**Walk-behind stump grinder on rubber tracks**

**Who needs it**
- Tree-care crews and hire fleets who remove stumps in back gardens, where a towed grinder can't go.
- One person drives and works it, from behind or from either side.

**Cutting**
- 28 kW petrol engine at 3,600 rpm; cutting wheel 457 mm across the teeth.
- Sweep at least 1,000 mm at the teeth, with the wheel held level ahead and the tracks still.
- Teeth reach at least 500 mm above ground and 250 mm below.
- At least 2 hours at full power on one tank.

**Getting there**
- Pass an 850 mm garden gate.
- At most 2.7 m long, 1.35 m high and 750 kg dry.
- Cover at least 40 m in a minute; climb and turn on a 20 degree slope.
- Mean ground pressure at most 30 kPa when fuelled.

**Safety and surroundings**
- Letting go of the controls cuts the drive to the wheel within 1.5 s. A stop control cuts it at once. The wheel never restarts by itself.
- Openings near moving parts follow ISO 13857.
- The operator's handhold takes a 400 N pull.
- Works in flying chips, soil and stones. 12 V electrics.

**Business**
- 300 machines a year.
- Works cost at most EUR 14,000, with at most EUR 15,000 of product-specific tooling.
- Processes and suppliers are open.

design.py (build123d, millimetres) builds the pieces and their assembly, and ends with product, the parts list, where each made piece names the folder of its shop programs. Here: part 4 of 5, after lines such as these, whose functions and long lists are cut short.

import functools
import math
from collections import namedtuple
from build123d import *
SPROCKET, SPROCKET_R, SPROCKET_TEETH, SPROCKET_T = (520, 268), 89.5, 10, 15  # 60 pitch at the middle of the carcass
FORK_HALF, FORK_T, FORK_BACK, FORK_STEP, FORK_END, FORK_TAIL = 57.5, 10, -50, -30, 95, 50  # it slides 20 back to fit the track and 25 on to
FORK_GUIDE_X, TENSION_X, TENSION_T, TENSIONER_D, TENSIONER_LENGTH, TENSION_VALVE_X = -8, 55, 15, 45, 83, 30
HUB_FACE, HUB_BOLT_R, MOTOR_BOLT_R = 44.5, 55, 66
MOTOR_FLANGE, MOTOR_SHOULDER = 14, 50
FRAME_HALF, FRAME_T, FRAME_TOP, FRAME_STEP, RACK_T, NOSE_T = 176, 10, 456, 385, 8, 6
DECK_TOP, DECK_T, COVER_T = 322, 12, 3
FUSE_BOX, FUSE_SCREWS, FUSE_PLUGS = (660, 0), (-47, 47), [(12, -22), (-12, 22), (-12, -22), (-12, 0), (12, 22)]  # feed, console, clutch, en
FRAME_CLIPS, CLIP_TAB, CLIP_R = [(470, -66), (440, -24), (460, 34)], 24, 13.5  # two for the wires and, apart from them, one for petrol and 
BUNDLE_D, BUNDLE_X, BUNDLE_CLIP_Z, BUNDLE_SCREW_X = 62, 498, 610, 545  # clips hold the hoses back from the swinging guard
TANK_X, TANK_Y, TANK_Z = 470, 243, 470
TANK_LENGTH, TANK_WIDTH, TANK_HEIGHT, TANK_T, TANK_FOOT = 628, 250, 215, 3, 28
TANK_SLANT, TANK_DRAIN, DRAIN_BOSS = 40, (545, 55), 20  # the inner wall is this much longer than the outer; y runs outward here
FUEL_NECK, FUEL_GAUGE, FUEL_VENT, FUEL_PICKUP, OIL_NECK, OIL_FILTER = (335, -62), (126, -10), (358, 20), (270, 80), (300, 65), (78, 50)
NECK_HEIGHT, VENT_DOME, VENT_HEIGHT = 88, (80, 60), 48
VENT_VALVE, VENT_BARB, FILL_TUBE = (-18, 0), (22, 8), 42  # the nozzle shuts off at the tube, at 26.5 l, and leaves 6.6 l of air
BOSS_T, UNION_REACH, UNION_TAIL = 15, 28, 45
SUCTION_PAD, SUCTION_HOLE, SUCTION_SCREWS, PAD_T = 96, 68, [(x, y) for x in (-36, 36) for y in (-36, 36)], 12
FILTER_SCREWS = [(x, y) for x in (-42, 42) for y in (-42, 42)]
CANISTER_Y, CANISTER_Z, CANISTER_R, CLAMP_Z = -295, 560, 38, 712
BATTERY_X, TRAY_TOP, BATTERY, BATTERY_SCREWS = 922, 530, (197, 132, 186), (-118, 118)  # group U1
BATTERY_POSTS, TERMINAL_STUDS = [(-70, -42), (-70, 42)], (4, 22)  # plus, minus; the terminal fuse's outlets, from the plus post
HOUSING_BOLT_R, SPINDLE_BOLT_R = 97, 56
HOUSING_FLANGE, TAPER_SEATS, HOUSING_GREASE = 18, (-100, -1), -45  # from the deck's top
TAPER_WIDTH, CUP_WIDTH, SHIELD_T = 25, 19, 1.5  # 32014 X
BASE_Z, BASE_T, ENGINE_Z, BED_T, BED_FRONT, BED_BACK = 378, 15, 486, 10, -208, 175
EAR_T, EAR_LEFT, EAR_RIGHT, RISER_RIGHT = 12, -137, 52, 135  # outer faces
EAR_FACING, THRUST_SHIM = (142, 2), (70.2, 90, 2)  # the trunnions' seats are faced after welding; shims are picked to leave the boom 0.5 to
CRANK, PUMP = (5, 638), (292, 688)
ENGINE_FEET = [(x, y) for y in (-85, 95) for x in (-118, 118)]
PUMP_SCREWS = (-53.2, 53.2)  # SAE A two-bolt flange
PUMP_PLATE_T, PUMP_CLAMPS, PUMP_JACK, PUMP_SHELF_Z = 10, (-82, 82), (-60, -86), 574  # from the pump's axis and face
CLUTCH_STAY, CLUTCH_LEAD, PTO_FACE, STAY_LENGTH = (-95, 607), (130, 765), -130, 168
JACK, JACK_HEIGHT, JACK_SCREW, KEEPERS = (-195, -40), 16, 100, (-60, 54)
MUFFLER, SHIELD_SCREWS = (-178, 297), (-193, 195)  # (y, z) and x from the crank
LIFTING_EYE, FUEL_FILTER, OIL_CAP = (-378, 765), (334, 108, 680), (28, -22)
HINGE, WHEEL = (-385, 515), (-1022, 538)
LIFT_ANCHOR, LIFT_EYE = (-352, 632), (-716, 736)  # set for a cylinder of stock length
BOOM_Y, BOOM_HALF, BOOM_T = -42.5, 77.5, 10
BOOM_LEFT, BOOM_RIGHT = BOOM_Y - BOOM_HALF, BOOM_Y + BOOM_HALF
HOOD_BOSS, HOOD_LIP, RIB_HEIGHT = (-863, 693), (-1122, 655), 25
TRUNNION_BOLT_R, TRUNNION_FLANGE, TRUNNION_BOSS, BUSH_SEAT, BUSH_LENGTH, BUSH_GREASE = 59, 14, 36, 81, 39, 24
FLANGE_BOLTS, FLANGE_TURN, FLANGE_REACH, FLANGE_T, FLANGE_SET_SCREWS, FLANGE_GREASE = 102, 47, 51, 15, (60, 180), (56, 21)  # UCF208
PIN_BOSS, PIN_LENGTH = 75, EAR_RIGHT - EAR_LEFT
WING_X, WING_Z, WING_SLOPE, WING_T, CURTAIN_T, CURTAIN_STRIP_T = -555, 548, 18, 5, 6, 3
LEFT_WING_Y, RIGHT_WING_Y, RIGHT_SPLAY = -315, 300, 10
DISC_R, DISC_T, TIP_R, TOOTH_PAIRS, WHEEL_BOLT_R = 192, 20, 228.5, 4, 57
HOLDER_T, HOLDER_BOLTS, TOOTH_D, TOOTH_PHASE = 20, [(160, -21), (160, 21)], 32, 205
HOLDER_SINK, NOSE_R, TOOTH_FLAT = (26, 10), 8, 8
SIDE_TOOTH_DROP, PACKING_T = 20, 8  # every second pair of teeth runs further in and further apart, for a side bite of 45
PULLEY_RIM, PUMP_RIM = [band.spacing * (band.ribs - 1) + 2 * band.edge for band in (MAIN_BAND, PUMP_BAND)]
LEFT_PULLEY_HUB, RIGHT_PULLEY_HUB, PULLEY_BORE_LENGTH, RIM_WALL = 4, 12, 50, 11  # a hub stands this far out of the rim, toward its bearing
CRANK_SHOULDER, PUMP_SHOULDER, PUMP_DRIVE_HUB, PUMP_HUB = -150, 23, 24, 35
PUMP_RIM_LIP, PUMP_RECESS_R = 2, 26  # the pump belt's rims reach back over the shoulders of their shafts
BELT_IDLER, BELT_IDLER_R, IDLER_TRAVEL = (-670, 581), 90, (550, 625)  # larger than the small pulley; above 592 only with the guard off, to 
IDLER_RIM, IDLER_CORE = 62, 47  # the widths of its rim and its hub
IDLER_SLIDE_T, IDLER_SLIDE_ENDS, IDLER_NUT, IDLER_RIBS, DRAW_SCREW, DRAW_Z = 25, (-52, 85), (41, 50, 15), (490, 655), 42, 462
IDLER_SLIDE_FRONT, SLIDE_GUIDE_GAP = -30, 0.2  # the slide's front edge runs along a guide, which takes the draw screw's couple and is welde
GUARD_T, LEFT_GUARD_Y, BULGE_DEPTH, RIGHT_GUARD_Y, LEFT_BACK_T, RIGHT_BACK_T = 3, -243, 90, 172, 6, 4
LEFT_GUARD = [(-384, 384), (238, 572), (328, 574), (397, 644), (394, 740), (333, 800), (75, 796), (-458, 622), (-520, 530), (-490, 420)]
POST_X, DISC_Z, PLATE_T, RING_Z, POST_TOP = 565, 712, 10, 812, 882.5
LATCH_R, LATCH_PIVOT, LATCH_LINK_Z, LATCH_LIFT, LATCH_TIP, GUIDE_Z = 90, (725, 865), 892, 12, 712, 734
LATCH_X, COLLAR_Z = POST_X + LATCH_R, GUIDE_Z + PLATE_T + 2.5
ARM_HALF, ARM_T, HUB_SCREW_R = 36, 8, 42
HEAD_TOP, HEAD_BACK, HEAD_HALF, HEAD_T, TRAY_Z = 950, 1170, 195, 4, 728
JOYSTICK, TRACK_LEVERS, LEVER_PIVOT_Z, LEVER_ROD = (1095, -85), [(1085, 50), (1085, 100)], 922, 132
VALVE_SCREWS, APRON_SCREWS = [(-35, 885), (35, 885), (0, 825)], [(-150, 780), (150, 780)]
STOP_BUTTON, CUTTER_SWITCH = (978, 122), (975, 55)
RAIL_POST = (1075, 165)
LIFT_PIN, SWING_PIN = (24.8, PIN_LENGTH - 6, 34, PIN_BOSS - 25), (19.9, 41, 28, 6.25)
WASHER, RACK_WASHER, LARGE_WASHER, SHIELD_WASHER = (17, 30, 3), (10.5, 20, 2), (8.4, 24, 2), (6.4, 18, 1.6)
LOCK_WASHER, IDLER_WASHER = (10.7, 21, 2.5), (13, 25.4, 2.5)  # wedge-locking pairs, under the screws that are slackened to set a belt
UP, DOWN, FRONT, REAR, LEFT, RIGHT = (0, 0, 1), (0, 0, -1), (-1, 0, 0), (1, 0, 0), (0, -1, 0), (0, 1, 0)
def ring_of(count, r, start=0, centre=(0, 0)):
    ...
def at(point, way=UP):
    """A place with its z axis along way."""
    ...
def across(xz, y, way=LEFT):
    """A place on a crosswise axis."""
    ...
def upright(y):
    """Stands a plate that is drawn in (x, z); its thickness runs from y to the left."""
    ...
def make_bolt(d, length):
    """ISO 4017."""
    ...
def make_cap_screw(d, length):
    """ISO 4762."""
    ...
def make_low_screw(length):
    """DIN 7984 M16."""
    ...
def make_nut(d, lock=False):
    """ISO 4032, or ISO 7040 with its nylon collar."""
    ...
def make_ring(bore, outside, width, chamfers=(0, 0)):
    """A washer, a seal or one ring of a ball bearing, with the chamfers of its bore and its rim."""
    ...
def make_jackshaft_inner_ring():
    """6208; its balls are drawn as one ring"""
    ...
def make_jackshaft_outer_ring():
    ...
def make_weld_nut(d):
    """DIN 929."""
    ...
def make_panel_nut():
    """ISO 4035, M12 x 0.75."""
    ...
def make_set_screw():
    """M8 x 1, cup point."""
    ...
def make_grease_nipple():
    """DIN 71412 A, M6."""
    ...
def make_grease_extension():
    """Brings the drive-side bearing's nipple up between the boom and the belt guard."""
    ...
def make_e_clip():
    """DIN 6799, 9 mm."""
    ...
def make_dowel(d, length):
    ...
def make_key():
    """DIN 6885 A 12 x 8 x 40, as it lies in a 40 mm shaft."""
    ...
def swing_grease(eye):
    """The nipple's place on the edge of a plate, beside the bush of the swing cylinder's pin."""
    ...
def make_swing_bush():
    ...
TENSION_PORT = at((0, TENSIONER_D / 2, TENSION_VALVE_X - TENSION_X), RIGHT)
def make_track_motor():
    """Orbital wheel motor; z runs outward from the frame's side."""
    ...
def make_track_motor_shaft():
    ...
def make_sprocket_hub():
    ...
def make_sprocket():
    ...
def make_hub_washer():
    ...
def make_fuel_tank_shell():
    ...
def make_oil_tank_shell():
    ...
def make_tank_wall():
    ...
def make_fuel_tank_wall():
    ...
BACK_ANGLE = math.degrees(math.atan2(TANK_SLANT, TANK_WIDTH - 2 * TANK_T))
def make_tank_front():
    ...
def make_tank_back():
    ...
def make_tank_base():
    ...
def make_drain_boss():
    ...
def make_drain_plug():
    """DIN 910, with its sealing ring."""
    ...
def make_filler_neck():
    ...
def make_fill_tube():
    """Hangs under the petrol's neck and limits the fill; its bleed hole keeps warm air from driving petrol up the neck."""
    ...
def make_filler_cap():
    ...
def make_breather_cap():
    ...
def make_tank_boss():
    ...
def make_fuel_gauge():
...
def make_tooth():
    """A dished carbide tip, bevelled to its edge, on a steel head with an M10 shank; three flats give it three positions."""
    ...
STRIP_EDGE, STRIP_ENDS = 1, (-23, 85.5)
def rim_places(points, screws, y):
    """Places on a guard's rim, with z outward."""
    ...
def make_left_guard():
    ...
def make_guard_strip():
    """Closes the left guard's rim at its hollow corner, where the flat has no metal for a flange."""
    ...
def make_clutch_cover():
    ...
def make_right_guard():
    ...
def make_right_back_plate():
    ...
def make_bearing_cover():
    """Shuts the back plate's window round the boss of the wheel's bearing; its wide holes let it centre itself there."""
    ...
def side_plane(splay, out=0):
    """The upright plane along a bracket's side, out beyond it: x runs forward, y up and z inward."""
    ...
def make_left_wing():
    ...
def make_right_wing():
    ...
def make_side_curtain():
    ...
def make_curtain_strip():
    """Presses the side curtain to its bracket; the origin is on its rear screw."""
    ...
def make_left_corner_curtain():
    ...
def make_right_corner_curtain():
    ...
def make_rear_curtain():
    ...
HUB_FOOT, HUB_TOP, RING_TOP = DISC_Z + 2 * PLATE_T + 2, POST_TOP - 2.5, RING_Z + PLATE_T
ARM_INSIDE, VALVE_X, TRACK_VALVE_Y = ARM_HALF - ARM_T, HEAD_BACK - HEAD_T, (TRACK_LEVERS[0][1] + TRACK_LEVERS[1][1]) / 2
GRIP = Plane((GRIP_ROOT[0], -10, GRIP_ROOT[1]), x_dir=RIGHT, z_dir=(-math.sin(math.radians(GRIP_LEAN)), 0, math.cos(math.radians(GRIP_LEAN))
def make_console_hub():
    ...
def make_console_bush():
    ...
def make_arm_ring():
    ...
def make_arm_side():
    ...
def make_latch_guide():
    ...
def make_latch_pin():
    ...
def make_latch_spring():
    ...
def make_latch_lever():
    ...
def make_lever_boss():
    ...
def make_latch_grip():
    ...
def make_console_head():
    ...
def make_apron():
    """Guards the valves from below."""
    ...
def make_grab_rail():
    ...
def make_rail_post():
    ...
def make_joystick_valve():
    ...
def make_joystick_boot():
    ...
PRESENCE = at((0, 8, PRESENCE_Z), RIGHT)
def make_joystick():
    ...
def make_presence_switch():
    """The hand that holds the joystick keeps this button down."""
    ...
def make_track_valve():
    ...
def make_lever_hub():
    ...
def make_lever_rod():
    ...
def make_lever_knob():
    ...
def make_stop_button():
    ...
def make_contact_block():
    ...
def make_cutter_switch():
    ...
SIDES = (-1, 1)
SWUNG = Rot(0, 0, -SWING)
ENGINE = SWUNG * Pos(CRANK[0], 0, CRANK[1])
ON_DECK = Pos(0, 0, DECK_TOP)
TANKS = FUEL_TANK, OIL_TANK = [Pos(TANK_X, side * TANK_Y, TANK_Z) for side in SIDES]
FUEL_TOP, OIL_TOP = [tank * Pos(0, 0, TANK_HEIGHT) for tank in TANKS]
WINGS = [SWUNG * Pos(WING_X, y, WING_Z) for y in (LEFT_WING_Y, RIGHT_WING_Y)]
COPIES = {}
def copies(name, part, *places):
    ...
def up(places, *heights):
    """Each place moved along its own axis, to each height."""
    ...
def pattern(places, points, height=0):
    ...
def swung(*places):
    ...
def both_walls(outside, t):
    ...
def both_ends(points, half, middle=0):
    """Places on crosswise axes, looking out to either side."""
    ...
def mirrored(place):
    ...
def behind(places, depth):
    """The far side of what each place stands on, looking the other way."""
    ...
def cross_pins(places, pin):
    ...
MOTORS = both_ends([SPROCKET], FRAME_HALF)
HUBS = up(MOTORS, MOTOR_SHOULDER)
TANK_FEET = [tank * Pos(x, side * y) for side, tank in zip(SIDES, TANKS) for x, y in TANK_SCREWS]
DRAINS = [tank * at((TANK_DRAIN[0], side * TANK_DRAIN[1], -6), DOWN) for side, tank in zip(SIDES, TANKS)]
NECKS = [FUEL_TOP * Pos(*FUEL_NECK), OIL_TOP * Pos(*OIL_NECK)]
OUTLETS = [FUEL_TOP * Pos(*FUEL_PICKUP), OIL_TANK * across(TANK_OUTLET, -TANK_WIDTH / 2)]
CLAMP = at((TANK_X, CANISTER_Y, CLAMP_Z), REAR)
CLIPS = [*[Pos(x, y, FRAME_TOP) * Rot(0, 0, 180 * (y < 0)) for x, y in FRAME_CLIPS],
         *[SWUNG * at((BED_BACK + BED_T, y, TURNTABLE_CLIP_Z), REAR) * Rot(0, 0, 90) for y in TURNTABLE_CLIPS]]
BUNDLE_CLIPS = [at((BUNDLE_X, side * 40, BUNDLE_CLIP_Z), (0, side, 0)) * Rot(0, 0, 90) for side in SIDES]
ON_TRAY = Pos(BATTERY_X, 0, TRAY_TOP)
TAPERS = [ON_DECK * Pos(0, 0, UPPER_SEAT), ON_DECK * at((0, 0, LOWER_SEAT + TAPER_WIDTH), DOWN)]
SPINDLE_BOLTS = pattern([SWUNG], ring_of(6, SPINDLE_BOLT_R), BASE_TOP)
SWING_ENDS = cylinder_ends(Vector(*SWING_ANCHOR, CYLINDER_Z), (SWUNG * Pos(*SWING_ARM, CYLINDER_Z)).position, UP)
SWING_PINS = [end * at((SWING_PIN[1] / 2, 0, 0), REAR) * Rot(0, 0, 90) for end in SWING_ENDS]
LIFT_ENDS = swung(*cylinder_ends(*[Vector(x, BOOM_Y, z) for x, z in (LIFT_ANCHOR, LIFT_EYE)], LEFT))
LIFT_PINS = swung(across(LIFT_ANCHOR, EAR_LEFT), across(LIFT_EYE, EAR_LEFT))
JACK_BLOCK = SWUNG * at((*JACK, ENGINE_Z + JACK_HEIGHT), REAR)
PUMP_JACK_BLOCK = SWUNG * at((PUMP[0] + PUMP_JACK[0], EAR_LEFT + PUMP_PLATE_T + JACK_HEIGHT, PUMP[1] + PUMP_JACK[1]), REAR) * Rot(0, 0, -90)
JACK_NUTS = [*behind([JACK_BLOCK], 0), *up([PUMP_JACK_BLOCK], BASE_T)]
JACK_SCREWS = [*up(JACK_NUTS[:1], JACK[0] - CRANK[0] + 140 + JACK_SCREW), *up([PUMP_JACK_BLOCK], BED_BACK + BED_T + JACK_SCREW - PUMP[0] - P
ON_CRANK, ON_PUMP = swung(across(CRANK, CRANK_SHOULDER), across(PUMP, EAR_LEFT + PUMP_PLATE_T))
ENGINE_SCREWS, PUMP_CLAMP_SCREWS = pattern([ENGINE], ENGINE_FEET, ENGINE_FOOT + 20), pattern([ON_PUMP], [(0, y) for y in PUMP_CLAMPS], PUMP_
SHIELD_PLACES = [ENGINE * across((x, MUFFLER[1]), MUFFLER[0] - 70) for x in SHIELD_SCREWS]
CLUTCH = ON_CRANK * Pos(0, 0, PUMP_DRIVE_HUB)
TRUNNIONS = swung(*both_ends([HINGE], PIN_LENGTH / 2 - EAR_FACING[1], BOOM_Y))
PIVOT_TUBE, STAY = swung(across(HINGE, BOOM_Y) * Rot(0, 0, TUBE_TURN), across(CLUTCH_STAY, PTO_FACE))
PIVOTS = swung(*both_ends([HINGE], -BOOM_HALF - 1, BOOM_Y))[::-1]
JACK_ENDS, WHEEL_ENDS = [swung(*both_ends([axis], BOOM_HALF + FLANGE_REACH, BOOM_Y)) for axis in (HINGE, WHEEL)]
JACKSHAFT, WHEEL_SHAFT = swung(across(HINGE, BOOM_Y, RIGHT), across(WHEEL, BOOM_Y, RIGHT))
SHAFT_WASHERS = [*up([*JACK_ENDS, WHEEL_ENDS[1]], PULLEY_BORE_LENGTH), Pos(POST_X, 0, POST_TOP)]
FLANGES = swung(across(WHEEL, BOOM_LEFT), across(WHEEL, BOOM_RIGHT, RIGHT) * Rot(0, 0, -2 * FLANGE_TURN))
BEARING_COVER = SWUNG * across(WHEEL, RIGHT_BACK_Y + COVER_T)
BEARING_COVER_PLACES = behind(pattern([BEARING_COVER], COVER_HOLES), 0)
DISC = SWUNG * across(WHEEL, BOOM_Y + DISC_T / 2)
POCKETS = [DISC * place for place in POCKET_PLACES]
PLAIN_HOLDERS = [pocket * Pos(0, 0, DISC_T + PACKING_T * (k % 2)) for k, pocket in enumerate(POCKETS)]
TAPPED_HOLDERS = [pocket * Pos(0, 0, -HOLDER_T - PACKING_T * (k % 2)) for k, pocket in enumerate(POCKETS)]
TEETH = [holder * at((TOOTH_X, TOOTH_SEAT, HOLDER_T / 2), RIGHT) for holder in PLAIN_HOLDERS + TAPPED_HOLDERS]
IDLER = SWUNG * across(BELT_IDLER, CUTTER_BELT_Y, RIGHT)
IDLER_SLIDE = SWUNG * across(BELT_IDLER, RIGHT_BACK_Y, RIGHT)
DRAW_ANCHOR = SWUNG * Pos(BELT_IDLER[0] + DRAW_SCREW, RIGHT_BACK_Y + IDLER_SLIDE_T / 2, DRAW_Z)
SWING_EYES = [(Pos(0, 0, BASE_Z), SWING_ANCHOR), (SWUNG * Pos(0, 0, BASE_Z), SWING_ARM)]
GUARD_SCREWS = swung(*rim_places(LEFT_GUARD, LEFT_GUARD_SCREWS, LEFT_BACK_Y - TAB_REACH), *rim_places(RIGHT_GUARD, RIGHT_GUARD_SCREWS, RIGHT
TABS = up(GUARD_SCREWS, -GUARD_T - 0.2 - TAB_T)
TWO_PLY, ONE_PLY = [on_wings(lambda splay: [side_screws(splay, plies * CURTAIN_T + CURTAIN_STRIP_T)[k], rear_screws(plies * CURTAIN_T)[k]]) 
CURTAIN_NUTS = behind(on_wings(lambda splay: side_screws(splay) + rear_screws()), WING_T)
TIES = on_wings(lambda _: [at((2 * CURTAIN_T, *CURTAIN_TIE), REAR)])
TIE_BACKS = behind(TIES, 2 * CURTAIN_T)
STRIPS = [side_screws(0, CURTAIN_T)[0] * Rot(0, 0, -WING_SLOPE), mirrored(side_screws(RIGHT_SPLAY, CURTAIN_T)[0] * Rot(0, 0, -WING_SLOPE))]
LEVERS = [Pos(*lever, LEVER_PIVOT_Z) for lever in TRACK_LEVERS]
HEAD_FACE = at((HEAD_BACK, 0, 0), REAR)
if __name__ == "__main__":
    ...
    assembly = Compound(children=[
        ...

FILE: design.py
        *copies("Track motor", make_track_motor(), *MOTORS),  # Track motor
        *copies("Track motor shaft", make_track_motor_shaft(), *MOTORS),  # Track motor shaft
        *copies("Track motor screw, thread lock", make_bolt(10, 25), *pattern(MOTORS, ring_of(4, MOTOR_BOLT_R, 45), MOTOR_FLANGE)),  # Track motor screw, thread lock
        *copies("Sprocket hub", make_sprocket_hub(), *HUBS),  # Sprocket hub
        *copies("Sprocket", make_sprocket(), *up(HUBS, HUB_FACE)),  # Sprocket
        *copies("Sprocket screw, thread lock", make_cap_screw(12, 30), *pattern(HUBS, ring_of(5, HUB_BOLT_R), HUB_FACE + SPROCKET_T)),  # Sprocket screw, thread lock
        *copies("Hub washer", make_hub_washer(), *up(HUBS, HUB_FACE + SPROCKET_T), *up([ON_PUMP], PUMP_SHOULDER + PUMP_HUB)),  # Hub washer
        *copies("Hub screw, thread lock", make_bolt(8, 20), *up(COPIES["Hub washer"], 5)),  # Hub screw, thread lock

        *copies("Tank base", make_tank_base(), FUEL_TANK * at((0, 0, 0), DOWN), OIL_TANK * Pos(0, 0, -6)),  # Tank base
        *copies("Fuel tank shell", make_fuel_tank_shell(), FUEL_TANK),  # Fuel tank shell
        *copies("Oil tank shell", make_oil_tank_shell(), OIL_TANK),  # Oil tank shell
        *copies("Fuel tank wall", make_fuel_tank_wall(), FUEL_TANK * upright(TANK_WIDTH / 2)),  # Fuel tank wall
        *copies("Tank wall", make_tank_wall(), OIL_TANK * upright(TANK_T - TANK_WIDTH / 2)),  # Tank wall
        *copies("Tank front", make_tank_front(), *[tank * at((0, 0, 0), REAR) for tank in TANKS]),  # Tank front
        *copies("Tank back", make_tank_back(), *[tank * Pos(TANK_LENGTH + TANK_SLANT / 2 - 2, 0) * Rot(0, 0, side * BACK_ANGLE) * at((-TANK_T / 2, 0, 0), REAR) for side, tank in zip(SIDES, TANKS)]),  # Tank back
        *copies("Drain boss", make_drain_boss(), *DRAINS),  # Drain boss
        *copies("Drain plug", make_drain_plug(), *up(DRAINS, DRAIN_BOSS)),  # Drain plug
        *copies("Large washer", make_ring(*LARGE_WASHER), *TANK_FEET, *TWO_PLY, *ONE_PLY, *TIES, *TIE_BACKS),  # Large washer
        *copies("Tank screw, thread lock", make_bolt(8, 16), *up(TANK_FEET, LARGE_WASHER[2])),  # Tank screw, thread lock
        *copies("Filler neck", make_filler_neck(), *NECKS),  # Filler neck
        *copies("Fill tube", make_fill_tube(), *up(NECKS[:1], -TANK_T - FILL_TUBE)),  # Fill tube
        *copies("Fuel cap", make_filler_cap(), *up(NECKS[:1], NECK_HEIGHT)),  # Fuel cap
        *copies("Breather cap", make_breather_cap(), *up(NECKS[1:], NECK_HEIGHT)),  # Breather cap
        *copies("Tank boss", make_tank_boss(), OUTLETS[0], FUEL_TOP * Pos(*FUEL_GAUGE)),  # Tank boss
        *copies("Fuel union", make_fuel_union(), *up(OUTLETS[:1], BOSS_T)),  # Fuel union
        *copies("Suction pad", make_suction_pad(), OUTLETS[1]),  # Suction pad
        *copies("Suction union", make_suction_union(), *up(OUTLETS[1:], PAD_T)),  # Suction union
        *copies("Suction screw, thread lock", make_cap_screw(8, 16), *pattern(COPIES["Suction union"], SUCTION_SCREWS, 8)),  # Suction screw, thread lock
        *copies("Fuel gauge", make_fuel_gauge(), FUEL_TOP * Pos(*FUEL_GAUGE, BOSS_T)),  # Fuel gauge
        *copies("Vent dome", make_vent_dome(), FUEL_TOP * Pos(*FUEL_VENT)),  # Vent dome
        *copies("Vent lid", make_vent_lid(), FUEL_TOP * Pos(*FUEL_VENT, VENT_HEIGHT)),  # Vent lid
        *copies("Vent valve", make_vent_valve(), COPIES["Vent lid"][0] * Pos(*VENT_VALVE, TANK_T)),  # Vent valve
        *copies("Canister bracket", make_canister_bracket(), at((TANK_X, CANISTER_Y, TANK_Z + TANK_HEIGHT), REAR)),  # Canister bracket
        *copies("Vapour canister", make_canister(), Pos(TANK_X - CANISTER_R, CANISTER_Y, CANISTER_Z)),  # Vapour canister
        *copies("U-bolt", make_u_bolt(), Pos(TANK_X - CANISTER_R, CANISTER_Y, CLAMP_Z)),  # U-bolt
        *copies("U-bolt nut", make_nut(8, True), *pattern([CLAMP], [(side * (CANISTER_R + 4), 0) for side in SIDES], 5)),  # U-bolt nut
        *copies("Filter pad", make_filter_pad(), OIL_TOP * Pos(*OIL_FILTER)),  # Filter pad
        *copies("Return filter", make_return_filter(), OIL_TOP * Pos(*OIL_FILTER, PAD_T)),  # Return filter
        *copies("Return manifold", make_return_manifold(), *COPIES["Return filter"]),  # Return manifold
        *copies("Filter screw, thread lock", make_cap_screw(8, 20), *pattern(COPIES["Return filter"], FILTER_SCREWS, 10)),  # Filter screw, thread lock
        *copies("Battery box", make_battery_box(), ON_TRAY),  # Battery box
        *copies("Battery", make_battery(), ON_TRAY * Pos(0, 0, 3)),  # Battery
        *copies("Terminal fuse", make_terminal_fuse(), COPIES["Battery"][0] * Pos(*BATTERY_POSTS[0], BATTERY[2] - 26)),  # Terminal fuse
        *copies("Battery clamp", make_battery_clamp(), ON_TRAY * Pos(0, 0, 3 + BATTERY[2] - 26)),  # Battery clamp
        *copies("Battery screw, thread lock", make_cap_screw(8, 180), *pattern(COPIES["Battery clamp"], [(x, 0) for x in BATTERY_SCREWS], 5)),  # Battery screw, thread lock
        *copies("Battery lid", make_battery_lid(), ON_TRAY),  # Battery lid
        *copies("Fuse box", make_fuse_box(), Pos(*FUSE_BOX, FRAME_TOP)),  # Fuse box
        *copies("Fuse box screw, thread lock", make_bolt(6, 12), *pattern(COPIES["Fuse box"], [(0, y) for y in FUSE_SCREWS], 4)),  # Fuse box screw, thread lock
        *copies("Cable clip", make_cable_clip(), *CLIPS),  # Cable clip

        *copies("Cable clip screw, thread lock", make_bolt(6, 12), *pattern(CLIPS, [(0, -CLIP_TAB)], 2)),  # Cable clip screw, thread lock
        *copies("Bundle clip", make_bundle_clip(), *BUNDLE_CLIPS),  # Bundle clip
        *copies("Bundle clip screw", make_bolt(8, 100), across((BUNDLE_SCREW_X, BUNDLE_CLIP_Z), -42)),  # Bundle clip screw
        *copies("Bundle clip nut", make_nut(8, True), across((BUNDLE_SCREW_X, BUNDLE_CLIP_Z), 42, RIGHT)),  # Bundle clip nut

        *copies("Swing housing", make_swing_housing(), ON_DECK),  # Swing housing
        *copies("Swing housing screw, thread lock", make_bolt(12, 30), *pattern([ON_DECK], ring_of(6, HOUSING_BOLT_R), HOUSING_FLANGE)),  # Swing housing screw, thread lock
        *copies("Swing bearing cup", make_taper_cup(), *TAPERS),  # Swing bearing cup
        *copies("Swing bearing cone", make_taper_cone(), *TAPERS),  # Swing bearing cone
        *copies("Swing seal", make_ring(85, 110, 10), ON_DECK * Pos(0, 0, 25)),  # Swing seal
        *copies("Spindle", make_spindle(), SWUNG * ON_DECK),  # Spindle
        *copies("Grease shield", make_grease_shield(), *up(TAPERS[1:], TAPER_WIDTH)),  # Grease shield
        *copies("Spindle lock nut", make_lock_nut(), *up(TAPERS[1:], TAPER_WIDTH + SHIELD_T)),  # Spindle lock nut
        *copies("Grease nipple", make_grease_nipple(), ON_DECK * at((-75, 0, HOUSING_GREASE), FRONT), *[PIVOT_TUBE * at((0, 45, side * (BOOM_HALF + 1 - BUSH_GREASE)), RIGHT) for side in SIDES], *[plate * swing_grease(eye) for plate, eye in SWING_EYES], FLANGES[0] * FLANGE_PORT),  # Grease nipple
        *copies("Swing bush", make_swing_bush(), *[plate * Pos(*eye) for plate, eye in SWING_EYES]),  # Swing bush
        *copies("Spindle washer", make_ring(*WASHER), *SPINDLE_BOLTS),  # Spindle washer
        *copies("Spindle screw, thread lock", make_bolt(16, 35), *up(SPINDLE_BOLTS, WASHER[2])),  # Spindle screw, thread lock
        *copies("Turntable base", make_turntable_base(), SWUNG * Pos(0, 0, BASE_Z)),  # Turntable base
        *copies("Ear", make_ear(), SWUNG * upright(EAR_LEFT + EAR_T)),  # Ear
        *copies("Right ear", make_right_ear(), SWUNG * upright(EAR_RIGHT)),  # Right ear
        *copies("Ear boss", make_ear_boss(), SWUNG * across(LIFTING_EYE, EAR_RIGHT, RIGHT)),  # Ear boss
        *copies("Riser", make_riser(), *swung(upright(EAR_LEFT + EAR_T), upright(RISER_RIGHT))),  # Riser
        *copies("Turntable web", make_turntable_web(), SWUNG * at((BED_FRONT, 0, 0), REAR)),  # Turntable web
        *copies("Engine bed", make_engine_bed(), SWUNG * Pos(0, 0, BED_Z)),  # Engine bed
        *copies("Bar keeper", make_bar_keeper(), *[SWUNG * at((x, y, BED_Z), REAR) for _, y in ENGINE_FEET[::2] for x in KEEPERS]),  # Bar keeper
        *copies("Turntable back", make_turntable_back(), SWUNG * at((BED_BACK, 0, 0), REAR)),  # Turntable back
        *copies("Pump shelf", make_pump_shelf(), SWUNG * Pos(0, 0, PUMP_SHELF_Z)),  # Pump shelf
        *copies("Jack block", make_jack_block(), JACK_BLOCK, PUMP_JACK_BLOCK),  # Jack block
        *copies("Jack screw", make_bolt(12, JACK_SCREW), *JACK_SCREWS),  # Jack screw
        *copies("Jack nut", make_nut(12), *JACK_NUTS),  # Jack nut
        *copies("Left back plate", make_left_back_plate(), SWUNG * upright(EAR_LEFT)),  # Left back plate
        *copies("Lead grommet", make_lead_grommet(), SWUNG * across(CLUTCH_LEAD, LEFT_BACK_Y)),  # Lead grommet
        *copies("Guard tab", make_guard_tab(), *TABS[:4]),  # Guard tab
        *copies("Guard screw, thread lock", make_bolt(8, 12), *GUARD_SCREWS),  # Guard screw, thread lock
        *copies("Clutch stay", make_clutch_stay(), STAY),  # Clutch stay
        *copies("Clutch stay screw", make_cap_screw(10, 200), *up([STAY], STAY_LENGTH + LOCK_WASHER[2])),  # Clutch stay screw
        *copies("Pin boss", make_pin_boss(), *swung(*both_ends([LIFT_ANCHOR], PIN_LENGTH / 2 - PIN_BOSS, BOOM_Y))),  # Pin boss

        *copies("Swing cylinder barrel", make_swing_barrel(), SWING_ENDS[0]),  # Swing cylinder barrel
        *copies("Swing cylinder rod", make_swing_rod(), SWING_ENDS[1]),  # Swing cylinder rod
        *copies("Swing cylinder clevis", make_swing_clevis(), SWING_ENDS[1]),  # Swing cylinder clevis
        *copies("Swing pin", make_swing_pin(), *SWING_PINS),  # Swing pin
        *copies("Lift cylinder barrel", make_lift_barrel(), LIFT_ENDS[0]),  # Lift cylinder barrel
        *copies("Lift cylinder rod", make_lift_rod(), LIFT_ENDS[1]),  # Lift cylinder rod
        *copies("Lift pin", make_lift_pin(), *LIFT_PINS),  # Lift pin
        *copies("Spring pin", make_dowel(5, 40), *cross_pins(SWING_PINS, SWING_PIN), *cross_pins(LIFT_PINS, LIFT_PIN)),  # Spring pin

        *copies("Engine block", make_engine_block(), ENGINE),  # Engine block
        *copies("Intake manifold", make_intake_manifold(), ENGINE),  # Intake manifold
        *copies("Crankshaft", make_crankshaft(), ENGINE * upright(0)),  # Crankshaft
        *copies("Valve cover", make_valve_cover(), *up([ENGINE * bank.location for bank in BANKS], 300)),  # Valve cover
        *copies("Engine oil cap", make_engine_oil_cap(), COPIES["Valve cover"][0] * Pos(*OIL_CAP, 46)),  # Engine oil cap
        *copies("Fan housing", make_fan_housing(), ENGINE),  # Fan housing
        *copies("Fan grille", make_fan_grille(), ENGINE * at((0, 285, 0), RIGHT)),  # Fan grille
        *copies("Key panel", make_key_panel(), ENGINE),  # Key panel
        *copies("Engine oil filter", make_oil_filter(), ENGINE * Pos(0, 205, OIL_FILTER_Z)),  # Engine oil filter
        *copies("Air cleaner", make_air_cleaner(), ENGINE),  # Air cleaner
        *copies("Engine controller", make_engine_controller(), ENGINE),  # Engine controller
        *copies("Throttle", make_throttle(), ENGINE),  # Throttle
        *copies("Starter", make_starter(), ENGINE),  # Starter
        *copies("Muffler", make_muffler(), ENGINE),  # Muffler
        *copies("Muffler guard", make_muffler_guard(), ENGINE * at((244, *MUFFLER), REAR)),  # Muffler guard
        *copies("Heat shield", make_heat_shield(), ENGINE * Pos(0, *MUFFLER)),  # Heat shield
        *copies("Heat shield washer", make_ring(*SHIELD_WASHER), *SHIELD_PLACES),  # Heat shield washer
        *copies("Heat shield screw, thread lock", make_bolt(6, 12), *up(SHIELD_PLACES, SHIELD_WASHER[2])),  # Heat shield screw, thread lock
        *copies("Lock washer", make_ring(*LOCK_WASHER), *ENGINE_SCREWS, *PUMP_CLAMP_SCREWS, *up([STAY], STAY_LENGTH)),  # Lock washer
        *copies("Engine screw", make_bolt(10, 45), *up(ENGINE_SCREWS, LOCK_WASHER[2])),  # Engine screw
        *copies("Nut bar", make_nut_bar(), *[SWUNG * Pos(CRANK[0], y, BED_Z - 10) for _, y in ENGINE_FEET[::2]]),  # Nut bar
        *copies("Fuel filter", make_fuel_filter(), SWUNG * Pos(FUEL_FILTER)),  # Fuel filter

        *copies("Pump", make_pump(), ON_PUMP),  # Pump
        *copies("Pump elbow", make_pump_elbow(), ON_PUMP),  # Pump elbow
        *copies("Pump shaft", make_pump_shaft(), ON_PUMP),  # Pump shaft
        *copies("Pump plate", make_pump_plate(), ON_PUMP),  # Pump plate
        *copies("Pump screw, thread lock", make_bolt(10, 25), *pattern([ON_PUMP], [(0, y) for y in PUMP_SCREWS], PUMP_PLATE_T)),  # Pump screw, thread lock
        *copies("Pump clamp screw", make_bolt(10, 20), *up(PUMP_CLAMP_SCREWS, LOCK_WASHER[2])),  # Pump clamp screw
        *copies("Pump pulley", make_pump_pulley(), ON_PUMP * Pos(0, 0, PUMP_SHOULDER)),  # Pump pulley
        *copies("Pump drive pulley", make_pump_drive_pulley(), ON_CRANK),  # Pump drive pulley
        *copies("Pump belt", make_pump_belt(), SWUNG * upright(CRANK_SHOULDER + PUMP_RIM_LIP - PUMP_RIM / 2)),  # Pump belt
        *copies("Clutch rotor", make_clutch_rotor(), CLUTCH),  # Clutch rotor
        *copies("Clutch pulley", make_clutch_pulley(), CLUTCH),  # Clutch pulley
        *copies("Clutch coil", make_clutch_coil(), CLUTCH),  # Clutch coil
        *copies("Clutch screw, thread lock", make_bolt(16, 70), CLUTCH * Pos(0, 0, CLUTCH_LENGTH)),  # Clutch screw, thread lock
        *copies("Engine belt", make_engine_belt(), JACK_ENDS[0] * Pos(-HINGE[0], -HINGE[1], LEFT_PULLEY_HUB + PULLEY_RIM / 2)),  # Engine belt
        *copies("Trunnion", make_trunnion(), *TRUNNIONS),  # Trunnion
        *copies("Thrust shim", make_ring(*THRUST_SHIM), *up(TRUNNIONS, EAR_FACING[1] - EAR_T - THRUST_SHIM[2])),  # Thrust shim
        *copies("Trunnion screw, thread lock", make_cap_screw(10, 25), *pattern(TRUNNIONS, ring_of(4, TRUNNION_BOLT_R, 45), TRUNNION_FLANGE)),  # Trunnion screw, thread lock
        *copies("Jackshaft bearing inner ring", make_jackshaft_inner_ring(), *up(JACK_ENDS, -18)),  # Jackshaft bearing inner ring
        *copies("Jackshaft bearing outer ring", make_jackshaft_outer_ring(), *up(JACK_ENDS, -18)),  # Jackshaft bearing outer ring
        *copies("Jackshaft", make_jackshaft(), JACKSHAFT),  # Jackshaft
        *copies("Key", make_key(), *up([JACKSHAFT], -KEY_AT, KEY_AT), *up([WHEEL_SHAFT], 0, KEY_AT)),  # Key
        *copies("Large pulley", make_large_pulley(), JACK_ENDS[0]),  # Large pulley
        *copies("Small pulley", make_small_pulley(), JACK_ENDS[1]),  # Small pulley
        *copies("Wheel pulley", make_wheel_pulley(), WHEEL_ENDS[1]),  # Wheel pulley
        *copies("Shaft washer", make_shaft_washer(), *SHAFT_WASHERS),  # Shaft washer
        *copies("Shaft screw, thread lock", make_bolt(12, 30), *up(SHAFT_WASHERS, 5)),  # Shaft screw, thread lock
        *copies("Cutter belt", make_cutter_belt(), SWUNG * upright(CUTTER_BELT_Y)),  # Cutter belt
        *copies("Belt idler", make_belt_idler(), IDLER),  # Belt idler
        *copies("Belt idler core", make_belt_idler_core(), IDLER),  # Belt idler core
        *copies("Idler slide", make_idler_slide(), IDLER_SLIDE),  # Idler slide
        *copies("Idler spacer", make_idler_spacer(), *up([IDLER_SLIDE], IDLER_SLIDE_T)),  # Idler spacer
        *copies("Idler washer", make_ring(*IDLER_WASHER), *up([IDLER], IDLER_CORE / 2)),  # Idler washer
        *copies("Idler screw", make_bolt(12, 110), *up([IDLER], IDLER_CORE / 2 + IDLER_WASHER[2])),  # Idler screw
        *copies("Idler nut", make_idler_nut(), *behind([IDLER_SLIDE], RIGHT_BACK_T)),  # Idler nut
        *copies("Slide guide", make_guard_spacer(), SWUNG * at((BELT_IDLER[0] + IDLER_SLIDE_FRONT - SLIDE_GUIDE_GAP, RIGHT_BACK_Y + RIB_HEIGHT / 2, sum(IDLER_RIBS) / 2), FRONT)),  # Slide guide
        *copies("Draw anchor", make_draw_anchor(), DRAW_ANCHOR),  # Draw anchor
        *copies("Draw screw", make_bolt(10, 180), *behind([DRAW_ANCHOR], 0)),  # Draw screw
        *copies("Draw nut", make_nut(10), *up([DRAW_ANCHOR], 10)),  # Draw nut
        *copies("Left guard", make_left_guard(), SWUNG * Pos(0, LEFT_GUARD_Y, 0)),  # Left guard
        *copies("Guard strip", make_guard_strip(), *swung(*rim_places(LEFT_GUARD, [(STRIP_EDGE, 0)], LEFT_GUARD_Y + GUARD_T))),  # Guard strip
        *copies("Clutch cover", make_clutch_cover(), SWUNG * Pos(0, LEFT_GUARD_Y - BULGE_DEPTH, 0)),  # Clutch cover

        *copies("Boom side", make_boom_side(), *swung(upright(BOOM_LEFT + BOOM_T), upright(BOOM_RIGHT))),  # Boom side
        *copies("Hood", make_hood(), SWUNG * Pos(0, BOOM_Y, 0)),  # Hood
        *copies("Boom rib", make_boom_rib(), *swung(upright(BOOM_LEFT), upright(BOOM_RIGHT + RIB_HEIGHT))),  # Boom rib
        *copies("Hood lip", make_hood_lip(), *[SWUNG * at((HOOD_LIP[0], BOOM_Y + side * (BOOM_HALF + RIB_HEIGHT / 2), HOOD_LIP[1]), REAR) for side in SIDES]),  # Hood lip
        *copies("Guard spacer", make_guard_spacer(), *[SWUNG * at((BELT_IDLER[0] + side * (IDLER_NUT[0] / 2 + 1), BOOM_RIGHT + RIB_HEIGHT / 2, sum(IDLER_RIBS) / 2), (side, 0, 0)) for side in SIDES]),  # Guard spacer
        *copies("Hood boss", make_hood_boss(), SWUNG * across(HOOD_BOSS, BOOM_LEFT)),  # Hood boss
        *copies("Hood disc", make_hood_disc(), SWUNG * across(HOOD_BOSS, BOOM_RIGHT, RIGHT)),  # Hood disc
        *copies("Boom pin boss", make_pin_boss(), *swung(*both_ends([LIFT_EYE], PIN_LENGTH / 2 - PIN_BOSS, BOOM_Y))),  # Boom pin boss
        *copies("Pivot tube", make_pivot_tube(), PIVOT_TUBE),  # Pivot tube
        *copies("Pivot bush", make_pivot_bush(), *PIVOTS),  # Pivot bush
        *copies("Right back plate", make_right_back_plate(), SWUNG * upright(RIGHT_BACK_Y)),  # Right back plate
        *copies("Bearing cover", make_bearing_cover(), BEARING_COVER),  # Bearing cover
        *copies("Bearing cover nut", make_weld_nut(8), *behind(BEARING_COVER_PLACES, COVER_T + RIGHT_BACK_T)),  # Bearing cover nut
        *copies("Bearing cover screw, thread lock", make_bolt(8, 16), *BEARING_COVER_PLACES),  # Bearing cover screw, thread lock
        *copies("Boom guard tab", make_guard_tab(), *TABS[4:]),  # Boom guard tab
        *copies("Right guard", make_right_guard(), SWUNG * Pos(0, RIGHT_GUARD_Y, 0)),  # Right guard
        *copies("Flange bearing housing", make_flange_housing(), *FLANGES),  # Flange bearing housing
        *copies("Flange bearing insert", make_flange_insert(), *FLANGES),  # Flange bearing insert
        *copies("Flange bearing set screw", make_set_screw(), *[bearing * place for bearing in FLANGES for place in SET_SCREW_PLACES]),  # Flange bearing set screw
        *copies("Flange bearing screw", make_bolt(14, 45), *pattern(FLANGES, FLANGE_HOLES, FLANGE_T)),  # Flange bearing screw
        *copies("Flange bearing nut", make_nut(14, True), *behind(COPIES["Flange bearing screw"], FLANGE_T + BOOM_T)),  # Flange bearing nut
        *copies("Grease extension", make_grease_extension(), FLANGES[1] * FLANGE_PORT),  # Grease extension
        *copies("Wheel shaft", make_wheel_shaft(), WHEEL_SHAFT),  # Wheel shaft
        *copies("Wheel hub", make_wheel_hub(), WHEEL_SHAFT * Pos(0, 0, -WHEEL_HUB_HALF)),  # Wheel hub
        *copies("Wheel spacer", make_wheel_spacer(), *up([WHEEL_SHAFT], WHEEL_HUB_HALF)),  # Wheel spacer
        *copies("Cutter disc", make_cutter_disc(), DISC),  # Cutter disc
        *copies("Disc screw, thread lock", make_bolt(12, 35), *pattern([DISC], ring_of(6, WHEEL_BOLT_R), DISC_T)),  # Disc screw, thread lock
        *copies("Holder packing", make_holder_packing(), *up(POCKETS[1::2], DISC_T, -PACKING_T)),  # Holder packing
        *copies("Plain holder", make_plain_holder(), *PLAIN_HOLDERS),  # Plain holder
        *copies("Tapped holder", make_tapped_holder(), *TAPPED_HOLDERS),  # Tapped holder
        *copies("Holder screw, thread lock", make_low_screw(50), *pattern(PLAIN_HOLDERS[::2], HOLDER_BOLTS, HOLDER_T - HOLDER_SINK[1])),  # Holder screw, thread lock
        *copies("Long holder screw, thread lock", make_low_screw(65), *pattern(PLAIN_HOLDERS[1::2], HOLDER_BOLTS, HOLDER_T - HOLDER_SINK[1])),  # Long holder screw, thread lock
        *copies("Tooth", make_tooth(), *TEETH),  # Tooth
        *copies("Tooth nut", make_nut(10, True), *[tooth * at((0, 0, -2 * TOOTH_SEAT), DOWN) for tooth in TEETH]),  # Tooth nut
        *copies("Left wing", make_left_wing(), WINGS[0]),  # Left wing
        *copies("Right wing", make_right_wing(), WINGS[1]),  # Right wing
        *copies("Side curtain", make_side_curtain(), WINGS[0] * side_plane(0, CURTAIN_T).location, WINGS[1] * mirrored(side_plane(RIGHT_SPLAY).location * Rot(180, 0, 0))),  # Side curtain
        *copies("Curtain strip", make_curtain_strip(), *[wing * place for wing, place in zip(WINGS, STRIPS)]),  # Curtain strip
        *copies("Rear curtain", make_rear_curtain(), SWUNG * at((WING_X, 0, WING_Z), REAR)),  # Rear curtain
        *copies("Left corner curtain", make_left_corner_curtain(), WINGS[0]),  # Left corner curtain
        *copies("Right corner curtain", make_right_corner_curtain(), WINGS[1]),  # Right corner curtain
        *copies("Short curtain screw", make_bolt(8, 30), *up(ONE_PLY, LARGE_WASHER[2])),  # Short curtain screw
        *copies("Long curtain screw", make_bolt(8, 35), *up(TWO_PLY + TIES, LARGE_WASHER[2])),  # Long curtain screw
        *copies("Curtain nut", make_nut(8, True), *CURTAIN_NUTS, *up(TIE_BACKS, LARGE_WASHER[2])),  # Curtain nut

        *copies("Console hub", make_console_hub(), Pos(POST_X, 0, HUB_FOOT)),  # Console hub
        *copies("Console bush", make_console_bush(), Pos(POST_X, 0, HUB_FOOT), at((POST_X, 0, HUB_TOP), DOWN)),  # Console bush
        *copies("Console hub screw, thread lock", make_bolt(10, 20), *pattern([Pos(POST_X, 0, RING_TOP)], ring_of(4, HUB_SCREW_R, 45), 10)),  # Console hub screw, thread lock
        *copies("Arm ring", make_arm_ring(), Pos(POST_X, 0, RING_Z)),  # Arm ring

        *copies("Arm side", make_arm_side(), *both_walls(ARM_HALF, ARM_T)),  # Arm side
        *copies("Latch guide", make_latch_guide(), Pos(LATCH_X, 0, GUIDE_Z)),  # Latch guide
        *copies("Latch pin", make_latch_pin(), Pos(LATCH_X, 0, LATCH_TIP)),  # Latch pin
        *copies("Latch washer", make_ring(*WASHER), Pos(LATCH_X, 0, COLLAR_Z + 2.5)),  # Latch washer
        *copies("Latch spring", make_latch_spring(), Pos(LATCH_X, 0, COLLAR_Z + 2.5 + WASHER[2])),  # Latch spring
        *copies("Latch spring pin", make_dowel(5, 24), at((LATCH_X - 12, 0, COLLAR_Z), REAR), across((LATCH_X, LATCH_LINK_Z), 6)),  # Latch spring pin
        *copies("Latch lever", make_latch_lever(), upright(GRIP.origin.Y + 3)),  # Latch lever
        *copies("Lever boss", make_lever_boss(), across(LATCH_PIVOT, 0)),  # Lever boss
        *copies("Latch pivot", make_latch_pivot(), across(LATCH_PIVOT, -ARM_HALF)),  # Latch pivot
        *copies("Latch clip", make_e_clip(), across(LATCH_PIVOT, ARM_HALF + 0.32, RIGHT) * Rot(0, 0, 90)),  # Latch clip
        *copies("Latch grip", make_latch_grip(), GRIP.location),  # Latch grip
        *copies("Console head", make_console_head(), Pos()),  # Console head
        *copies("Grab rail", make_grab_rail(), Pos(0, 0, HEAD_TOP)),  # Grab rail
        *copies("Rail post", make_rail_post(), Pos(*RAIL_POST, HEAD_TOP)),  # Rail post
        *copies("Apron", make_apron(), Pos()),  # Apron
        *copies("Apron screw", make_bolt(8, 20), *pattern([HEAD_FACE], APRON_SCREWS, 3)),  # Apron screw
        *copies("Apron nut", make_nut(8, True), *[at((VALVE_X, y, z), FRONT) for y, z in APRON_SCREWS]),  # Apron nut
        *copies("Joystick valve", make_joystick_valve(), Pos(VALVE_X, JOYSTICK[1], 0)),  # Joystick valve
        *copies("Joystick boot", make_joystick_boot(), Pos(*JOYSTICK, LEVER_PIVOT_Z + 7)),  # Joystick boot
        *copies("Joystick", make_joystick(), Pos(*JOYSTICK, LEVER_PIVOT_Z)),  # Joystick
        *copies("Presence switch", make_presence_switch(), Pos(*JOYSTICK, LEVER_PIVOT_Z) * PRESENCE),  # Presence switch
        *copies("Track valve", make_track_valve(), Pos(VALVE_X, TRACK_VALVE_Y, 0)),  # Track valve
        *copies("Valve screw, thread lock", make_bolt(8, 20), *pattern(pattern([HEAD_FACE], [(JOYSTICK[1], 0), (TRACK_VALVE_Y, 0)]), VALVE_SCREWS)),  # Valve screw, thread lock
        *copies("Lever hub", make_lever_hub(), *LEVERS),  # Lever hub
        *copies("Lever rod", make_lever_rod(), *up(LEVERS, 8)),  # Lever rod
        *copies("Lever knob", make_lever_knob(), *up(LEVERS, LEVER_ROD - 10)),  # Lever knob
        *copies("Stop button", make_stop_button(), Pos(*STOP_BUTTON, HEAD_TOP)),  # Stop button
        *copies("Stop contact block", make_contact_block(), Pos(*STOP_BUTTON, HEAD_TOP - HEAD_T)),  # Stop contact block
        *copies("Cutter switch", make_cutter_switch(), Pos(*CUTTER_SWITCH, HEAD_TOP - HEAD_T)),  # Cutter switch
        *copies("Cutter switch nut", make_panel_nut(), Pos(*CUTTER_SWITCH, HEAD_TOP)),  # Cutter switch nut
    ])

    # ------------------------------------------------------------ pieces
    def every(*names):
        return [f"{name}-{k + 1}" for name in names for k in range(len(COPIES[name]))]

    def share(k, parts, *names):
        """The k-th of so many equal shares of each piece's copies."""
        return [copy for name in names for i, copy in enumerate(every(name)) if i * parts // len(COPIES[name]) == k]

    def some(name, *numbers):
        return [f"{name}-{number}" for number in numbers]

    def made(material, finish, *names):
        return {name: {"folder": name.lower().replace(" ", "_"), "material": material, "finish": finish} for name in names}

    def standard(size, *names):
        return {name: {"bought": size} for name in names}

    def unit(title, *parts):
        """Parts of one bought unit: (name, finish, material, grams, threads...)."""
        return {name: {"bought": title, "finish": finish, "material": material, "grams": grams, **({"threads": threads} if threads else {})} for name, finish, material, grams, *threads in parts}

    def thread(d, pitch, place, depth, male=False):
        return {"male": male, "d": d, "pitch": pitch, "from": list(place.position), "to": list((place * Pos(0, 0, -depth)).position)}

    ORANGE, BLACK, PLASTIC, RUBBER, ZINC, BARE = "#f26a1b paint", "black paint", "black plastic", "black rubber", "zinc steel", "blackened steel"
    SHEET, PLATE, BAR, ALLOY, IRON, WEAR = "mild steel S235", "structural steel S355", "steel C45", "alloy steel 42CrMo4", "cast iron", "wear steel 450 HB"
    valve_threads = [thread(8, 1.25, at((0, y, z), REAR), 18) for y, z in VALVE_SCREWS]

    pieces = {
        **made(PLATE, BLACK, "Frame side", "Deck", "Frame step", "Frame top", "Swing lug", "Tank shelf", "Tank stay", "Beam gusset", "Tension plate", "Fork guide", "Fork cheek", "Fork back",
               "Turntable base", "Ear", "Right ear", "Ear boss", "Riser", "Turntable web", "Engine bed", "Bar keeper", "Turntable back", "Pump shelf", "Pump plate", "Jack block", "Left back plate", "Pin boss", "Guard tab", "Console hub"),
        **made(SHEET, BLACK, "Track beam", "Beam mount", "Belly pan", "Hatch cover", "Nose cover", "Deck cover", "Rear cover", "Battery tray", "Battery clamp", "Hub washer", "Shaft washer", "Curtain strip", "Apron"),
        **made(PLATE, ORANGE, "Pedestal", "Latch disc", "Console stop", "Post", "Boom side", "Hood lip", "Guard spacer", "Draw anchor", "Hood boss", "Hood disc", "Pivot tube", "Right back plate",
               "Arm ring", "Arm side", "Latch guide", "Latch lever", "Lever boss"),
        "Boom pin boss": {"folder": "pin_boss", "material": PLATE, "finish": ORANGE},
        "Slide guide": {"folder": "guard_spacer", "material": PLATE, "finish": ORANGE},
        "Boom guard tab": {"folder": "guard_tab", "material": PLATE, "finish": ORANGE},
        **made(SHEET, ORANGE, "Hood", "Boom rib", "Tank base", "Fuel tank shell", "Oil tank shell", "Fuel tank wall", "Tank wall", "Tank front", "Tank back", "Filler neck", "Fill tube", "Tank boss", "Drain boss", "Vent dome", "Vent lid", "Canister bracket", "Filter pad",
               "Suction pad", "Bearing cover", "Left guard", "Guard strip", "Clutch cover", "Right guard", "Left wing", "Right wing", "Console head", "Grab rail", "Rail post"),
        **made(BAR, BLACK, "Idler", "Roller", "Sprocket hub", "Swing housing", "Trunnion", "Wheel hub"),
        **made(BAR, BARE, "Fork axle", "Roller axle"),
        **made(BAR, ZINC, "Swing pin", "Lift pin", "Latch pin", "Latch pivot"),
        **made(SHEET, ZINC, "Nut bar", "Clutch stay", "Idler slide", "Idler nut", "Idler spacer", "Wheel spacer", "Grease shield"),
        **made(PLATE, BARE, "Holder packing"),
        **made(ALLOY, ZINC, "Lever rod"),
        **made(ALLOY, BARE, "Spindle", "Jackshaft", "Wheel shaft", "Plain holder", "Tapped holder"),
        **made(IRON, BARE, "Large pulley", "Small pulley", "Wheel pulley", "Pump pulley", "Pump drive pulley"),
        **made(WEAR, BLACK, "Sprocket", "Cutter disc"),
        **made("phosphor bronze", "bronze", "Pivot bush", "Console bush"),
        **made("stainless steel 304", "stainless steel", "Heat shield", "Roller spacer", "Fork spacer"),
        **made("spring steel", ZINC, "Latch spring"),
        **made("rubber", RUBBER, "Side curtain", "Rear curtain", "Left corner curtain", "Right corner curtain"),
        **standard("ISO4017 M6x12", "Fuse box screw, thread lock", "Cable clip screw, thread lock", "Heat shield screw, thread lock"),
        **standard("ISO4017 M8x12", "Guard screw, thread lock"),
        **standard("ISO4017 M8x16", "Tank screw, thread lock", "Hatch screw, thread lock", "Deck cover screw, thread lock", "Rear cover screw, thread lock", "Bearing cover screw, thread lock"),
        **standard("ISO4017 M8x20", "Hub screw, thread lock", "Apron screw", "Valve screw, thread lock"),
        **standard("ISO4017 M8x30", "Short curtain screw"),
        **standard("ISO4017 M8x35", "Long curtain screw"),
        **standard("ISO4017 M8x100", "Bundle clip screw"),
        **standard("ISO4017 M10x20", "Pump clamp screw", "Console hub screw, thread lock"),
        **standard("ISO4017 M10x25", "Rack screw, thread lock", "Axle screw, thread lock", "Track motor screw, thread lock", "Tensioner screw, thread lock", "Pump screw, thread lock"),
        **standard("ISO4017 M10x30", "Nose cover screw, thread lock"),
        **standard("ISO4017 M10x45", "Engine screw"),
        **standard("ISO4017 M10x180", "Draw screw"),
        **standard("ISO4017 M12x30", "Swing housing screw, thread lock", "Shaft screw, thread lock"),
        **standard("ISO4017 M12x35", "Disc screw, thread lock"),
        **standard("ISO4017 M12x100", "Jack screw"),
        **standard("ISO4017 M12x110", "Idler screw"),
        **standard("ISO4017 M14x45", "Flange bearing screw"),
        **standard("ISO4017 M16x35", "Spindle screw, thread lock"),
        **standard("ISO4017 M16x70", "Clutch screw, thread lock"),
        **standard("ISO4762 M8x16", "Suction screw, thread lock"),
        **standard("ISO4762 M8x20", "Filter screw, thread lock"),
        **standard("ISO4762 M8x180", "Battery screw, thread lock"),
        **standard("ISO4762 M10x25", "Trunnion screw, thread lock"),
        **standard("ISO4762 M10x200", "Clutch stay screw"),
        **standard("ISO4762 M12x30", "Sprocket screw, thread lock"),
        **standard("ISO4032 M10", "Draw nut"),
        **standard("ISO4032 M12", "Jack nut"),
        **standard("ISO4035 M12x0.75", "Cutter switch nut"),
        **standard("ISO7040 M8", "U-bolt nut", "Curtain nut", "Apron nut", "Bundle clip nut"),
        **standard("ISO7040 M10", "Tooth nut"),
        **standard("ISO7040 M14", "Flange bearing nut"),
        **standard("ISO7089 M10", "Rack washer"),
        **standard("ISO7089 M16", "Spindle washer", "Latch washer"),
        **standard("DIN6799 9", "Latch clip"),
        **unit("large washer ISO 7093 M8", ("Large washer", ZINC, "steel", 6)),
        **unit("large washer ISO 7093 M6", ("Heat shield washer", ZINC, "steel", 3)),
        **unit("wedge-locking washer pair M10, wide", ("Lock washer", ZINC, "steel", 4)),
        **unit("wedge-locking washer pair M12, wide", ("Idler washer", ZINC, "steel", 6)),
        **unit("slotted shims 22 x 22, 0.5 to 2 thick, stacked to the gap", ("Shim", ZINC, "steel", 5)),
        **unit("shim rings DIN 988 70 x 90, 0.5 to 2 thick, stacked to the gap", ("Thrust shim", BARE, "steel", 40)),
        **unit("steel-cored clip-on edge trim for 10 plate, 330 long", ("Edge trim", RUBBER, "rubber NBR", 110)),
        **unit("low head cap screw DIN 7984 M16 x 50, 10.9", ("Holder screw, thread lock", BARE, "steel", 95, thread(16, 2, Pos(0, 0, -12), 38, True))),
        **unit("low head cap screw DIN 7984 M16 x 65, 10.9", ("Long holder screw, thread lock", BARE, "steel", 120, thread(16, 2, Pos(0, 0, -27), 38, True))),
        **unit("weld nut DIN 929 M8", *[(name, BLACK, "steel", 6, thread(8, 1.25, Pos(0, 0, 6.5), 6.5)) for name in ("Battery tray nut", "Hatch nut", "Rear cover nut", "Bearing cover nut")]),
        **unit("weld nut DIN 929 M10", ("Nose cover nut", BLACK, "steel", 11, thread(10, 1.5, Pos(0, 0, 8), 8))),
        **unit("grease nipple DIN 71412 A M6", ("Grease nipple", ZINC, "steel", 3, thread(6, 1, Pos(), 4.5, True))),
        **unit("grease nipple M6 on a 130 extension", ("Grease extension", ZINC, "steel", 25, thread(6, 1, Pos(), 4.5, True))),
        **unit("bronze bush 20 x 25 x 15 with grease groove", ("Swing bush", "bronze", "phosphor bronze", 22)),
        **unit("rubber-lined hose clip 62 x 25, M8", ("Bundle clip", PLASTIC, "steel", 80)),
        **unit("rubber-lined cable clip 22 x 15, M6", ("Cable clip", ZINC, "steel", 18)),
        **unit("cable grommet for a 16 hole in 6 plate", ("Lead grommet", RUBBER, "rubber EPDM", 2)),
        **unit("coiled spring pin 5 x 40", ("Spring pin", BARE, "spring steel", 5)),
        **unit("coiled spring pin 5 x 24", ("Latch spring pin", BARE, "spring steel", 3)),
        **unit("parallel key DIN 6885 A 12 x 8 x 40", ("Key", BARE, "steel", 28)),
        **unit("ball bearing 6204-2RS C3", ("Wheel bearing inner ring", "steel", "steel", 35), ("Wheel bearing outer ring", "steel", "steel", 75)),
        **unit("ball bearing 6208-2RS C3", ("Jackshaft bearing inner ring", "steel", "steel", 120), ("Jackshaft bearing outer ring", "steel", "steel", 250)),
        **unit("tapered roller bearing 32014 X", ("Swing bearing cup", "steel", "steel", 280), ("Swing bearing cone", "steel", "steel", 560)),
        **unit("flange ball bearing unit UCF208", ("Flange bearing housing", "dark grey paint", IRON, 1300, thread(6, 1, FLANGE_PORT, 8)), ("Flange bearing insert", "steel", "steel", 600, *[thread(8, 1, place, 8) for place in SET_SCREW_PLACES]),
               ("Flange bearing set screw", BARE, "steel", 2, thread(8, 1, Pos(), 8, True))),
        **unit("lip seal 85 x 110 x 10", ("Swing seal", RUBBER, "rubber NBR", 60)),
        **unit("lip seal 25 x 47 x 7 with dust lip, packed with grease", ("Wheel seal", RUBBER, "rubber NBR", 14)),
        **unit("self-locking bearing nut KMK14, M70 x 2", ("Spindle lock nut", BARE, "steel", 290, thread(70, 2, Pos(0, 0, 14), 14))),
        **unit("steel-cored rubber track 180 x 60 x 35", ("Track", RUBBER, "rubber", 15000)),
        **unit("grease cylinder for rubber tracks, 30 bore, 45 stroke, with its fill and bleed valve", ("Tensioner barrel", BLACK, "steel", 620, thread(10, 1.5, Pos(), 13), thread(12, 1.25, TENSION_PORT, 7.5)),
               ("Tensioner plunger", "chrome", "steel", 370, thread(10, 1.5, at((0, 0, FORK_BACK - TENSION_X), DOWN), 20)), ("Tensioner valve", ZINC, "steel", 55, thread(12, 1.25, Pos(), 7, True))),
        **unit("orbital hydraulic wheel motor 200 cc, 160 bar", ("Track motor", BLACK, IRON, 9000), ("Track motor shaft", "steel", "steel", 1200, thread(8, 1.25, Pos(0, 0, 108), 22))),
        **unit("hydraulic cylinder 40 bore, 20 rod, 200 stroke, 370 shut, 200 bar, with clevises", ("Swing cylinder barrel", BLACK, "steel", 2500), ("Swing cylinder rod", "chrome", "steel", 850), ("Swing cylinder clevis", BLACK, "steel", 550)),
        **unit("hydraulic cylinder 50 bore, 25 rod, 170 stroke, 330 shut, 200 bar, with bushed eyes and a piped load-holding valve", ("Lift cylinder barrel", BLACK, "steel", 4600), ("Lift cylinder rod", "chrome", "steel", 1700)),
        **unit("triple hydraulic gear pump 1.4 + 6 + 6 cc, 160 bar, SAE A, with outrigger bearing", ("Pump", BLACK, "aluminium", 4800, thread(42, 2, PUMP_STUB * Pos(0, 0, 14), 14, True), *[thread(10, 1.5, Pos(0, y, 0), 20) for y in PUMP_SCREWS]),
               ("Pump shaft", "steel", "steel", 250, thread(8, 1.25, Pos(0, 0, PUMP_SHAFT_END), 20))),
        **unit("swept hose elbow 32 bore, with swivel nut M42 x 2", ("Pump elbow", ZINC, "steel", 650, thread(42, 2, PUMP_STUB * Pos(0, 0, 14), 14))),
        **unit("hydraulic bulkhead union M16 x 1.5", ("Deck union", ZINC, "steel", 120, thread(16, 1.5, Pos(), DECK_T + 16, True))),
        **unit("fuel pick-up M33 x 2 with dip tube, strainer, anti-siphon valve, shut-off cock and seal, 6 bore", ("Fuel union", ZINC, "steel", 320, thread(33, 2, Pos(), BOSS_T, True))),
        **unit("flanged suction elbow with gasket and 125 micron strainer, 32 bore, 60 l/min", ("Suction union", ZINC, "steel", 1100)),
        **unit("tank-top return filter, 25 micron, with its gasket and four-way inlet", ("Return filter", ORANGE, "aluminium", 1100), ("Return manifold", ZINC, "steel", 850)),
        **unit("drain plug DIN 910 M16 x 1.5 with seal", ("Drain plug", ORANGE, "steel", 40, thread(16, 1.5, Pos(), 16, True))),
        **unit("fuel cap M72 x 2 with pressure and vacuum relief", ("Fuel cap", "aluminium", "aluminium", 180, thread(72, 2, Pos(), 14))),
        **unit("filler cap M72 x 2 with breather and dipstick", ("Breather cap", "aluminium", "aluminium", 180, thread(72, 2, Pos(), 14))),
        **unit("float fuel gauge M33 x 2 with seal", ("Fuel gauge", "aluminium", "aluminium", 160, thread(33, 2, Pos(), BOSS_T, True))),
        **unit("upright rollover vent valve with elbow barb, in a grommet for a 16 hole", ("Vent valve", RUBBER, "rubber NBR", 12)),
        **unit("in-line fuel filter", ("Fuel filter", "white plastic", "PA6", 30)),
        **unit("carbon vapour canister", ("Vapour canister", PLASTIC, "PA6", 600)),
        **unit("U-bolt M8 for 76 tube", ("U-bolt", ZINC, "steel", 100, *[thread(8, 1.25, at((58, side * (CANISTER_R + 4), 0), REAR), 20, True) for side in SIDES])),
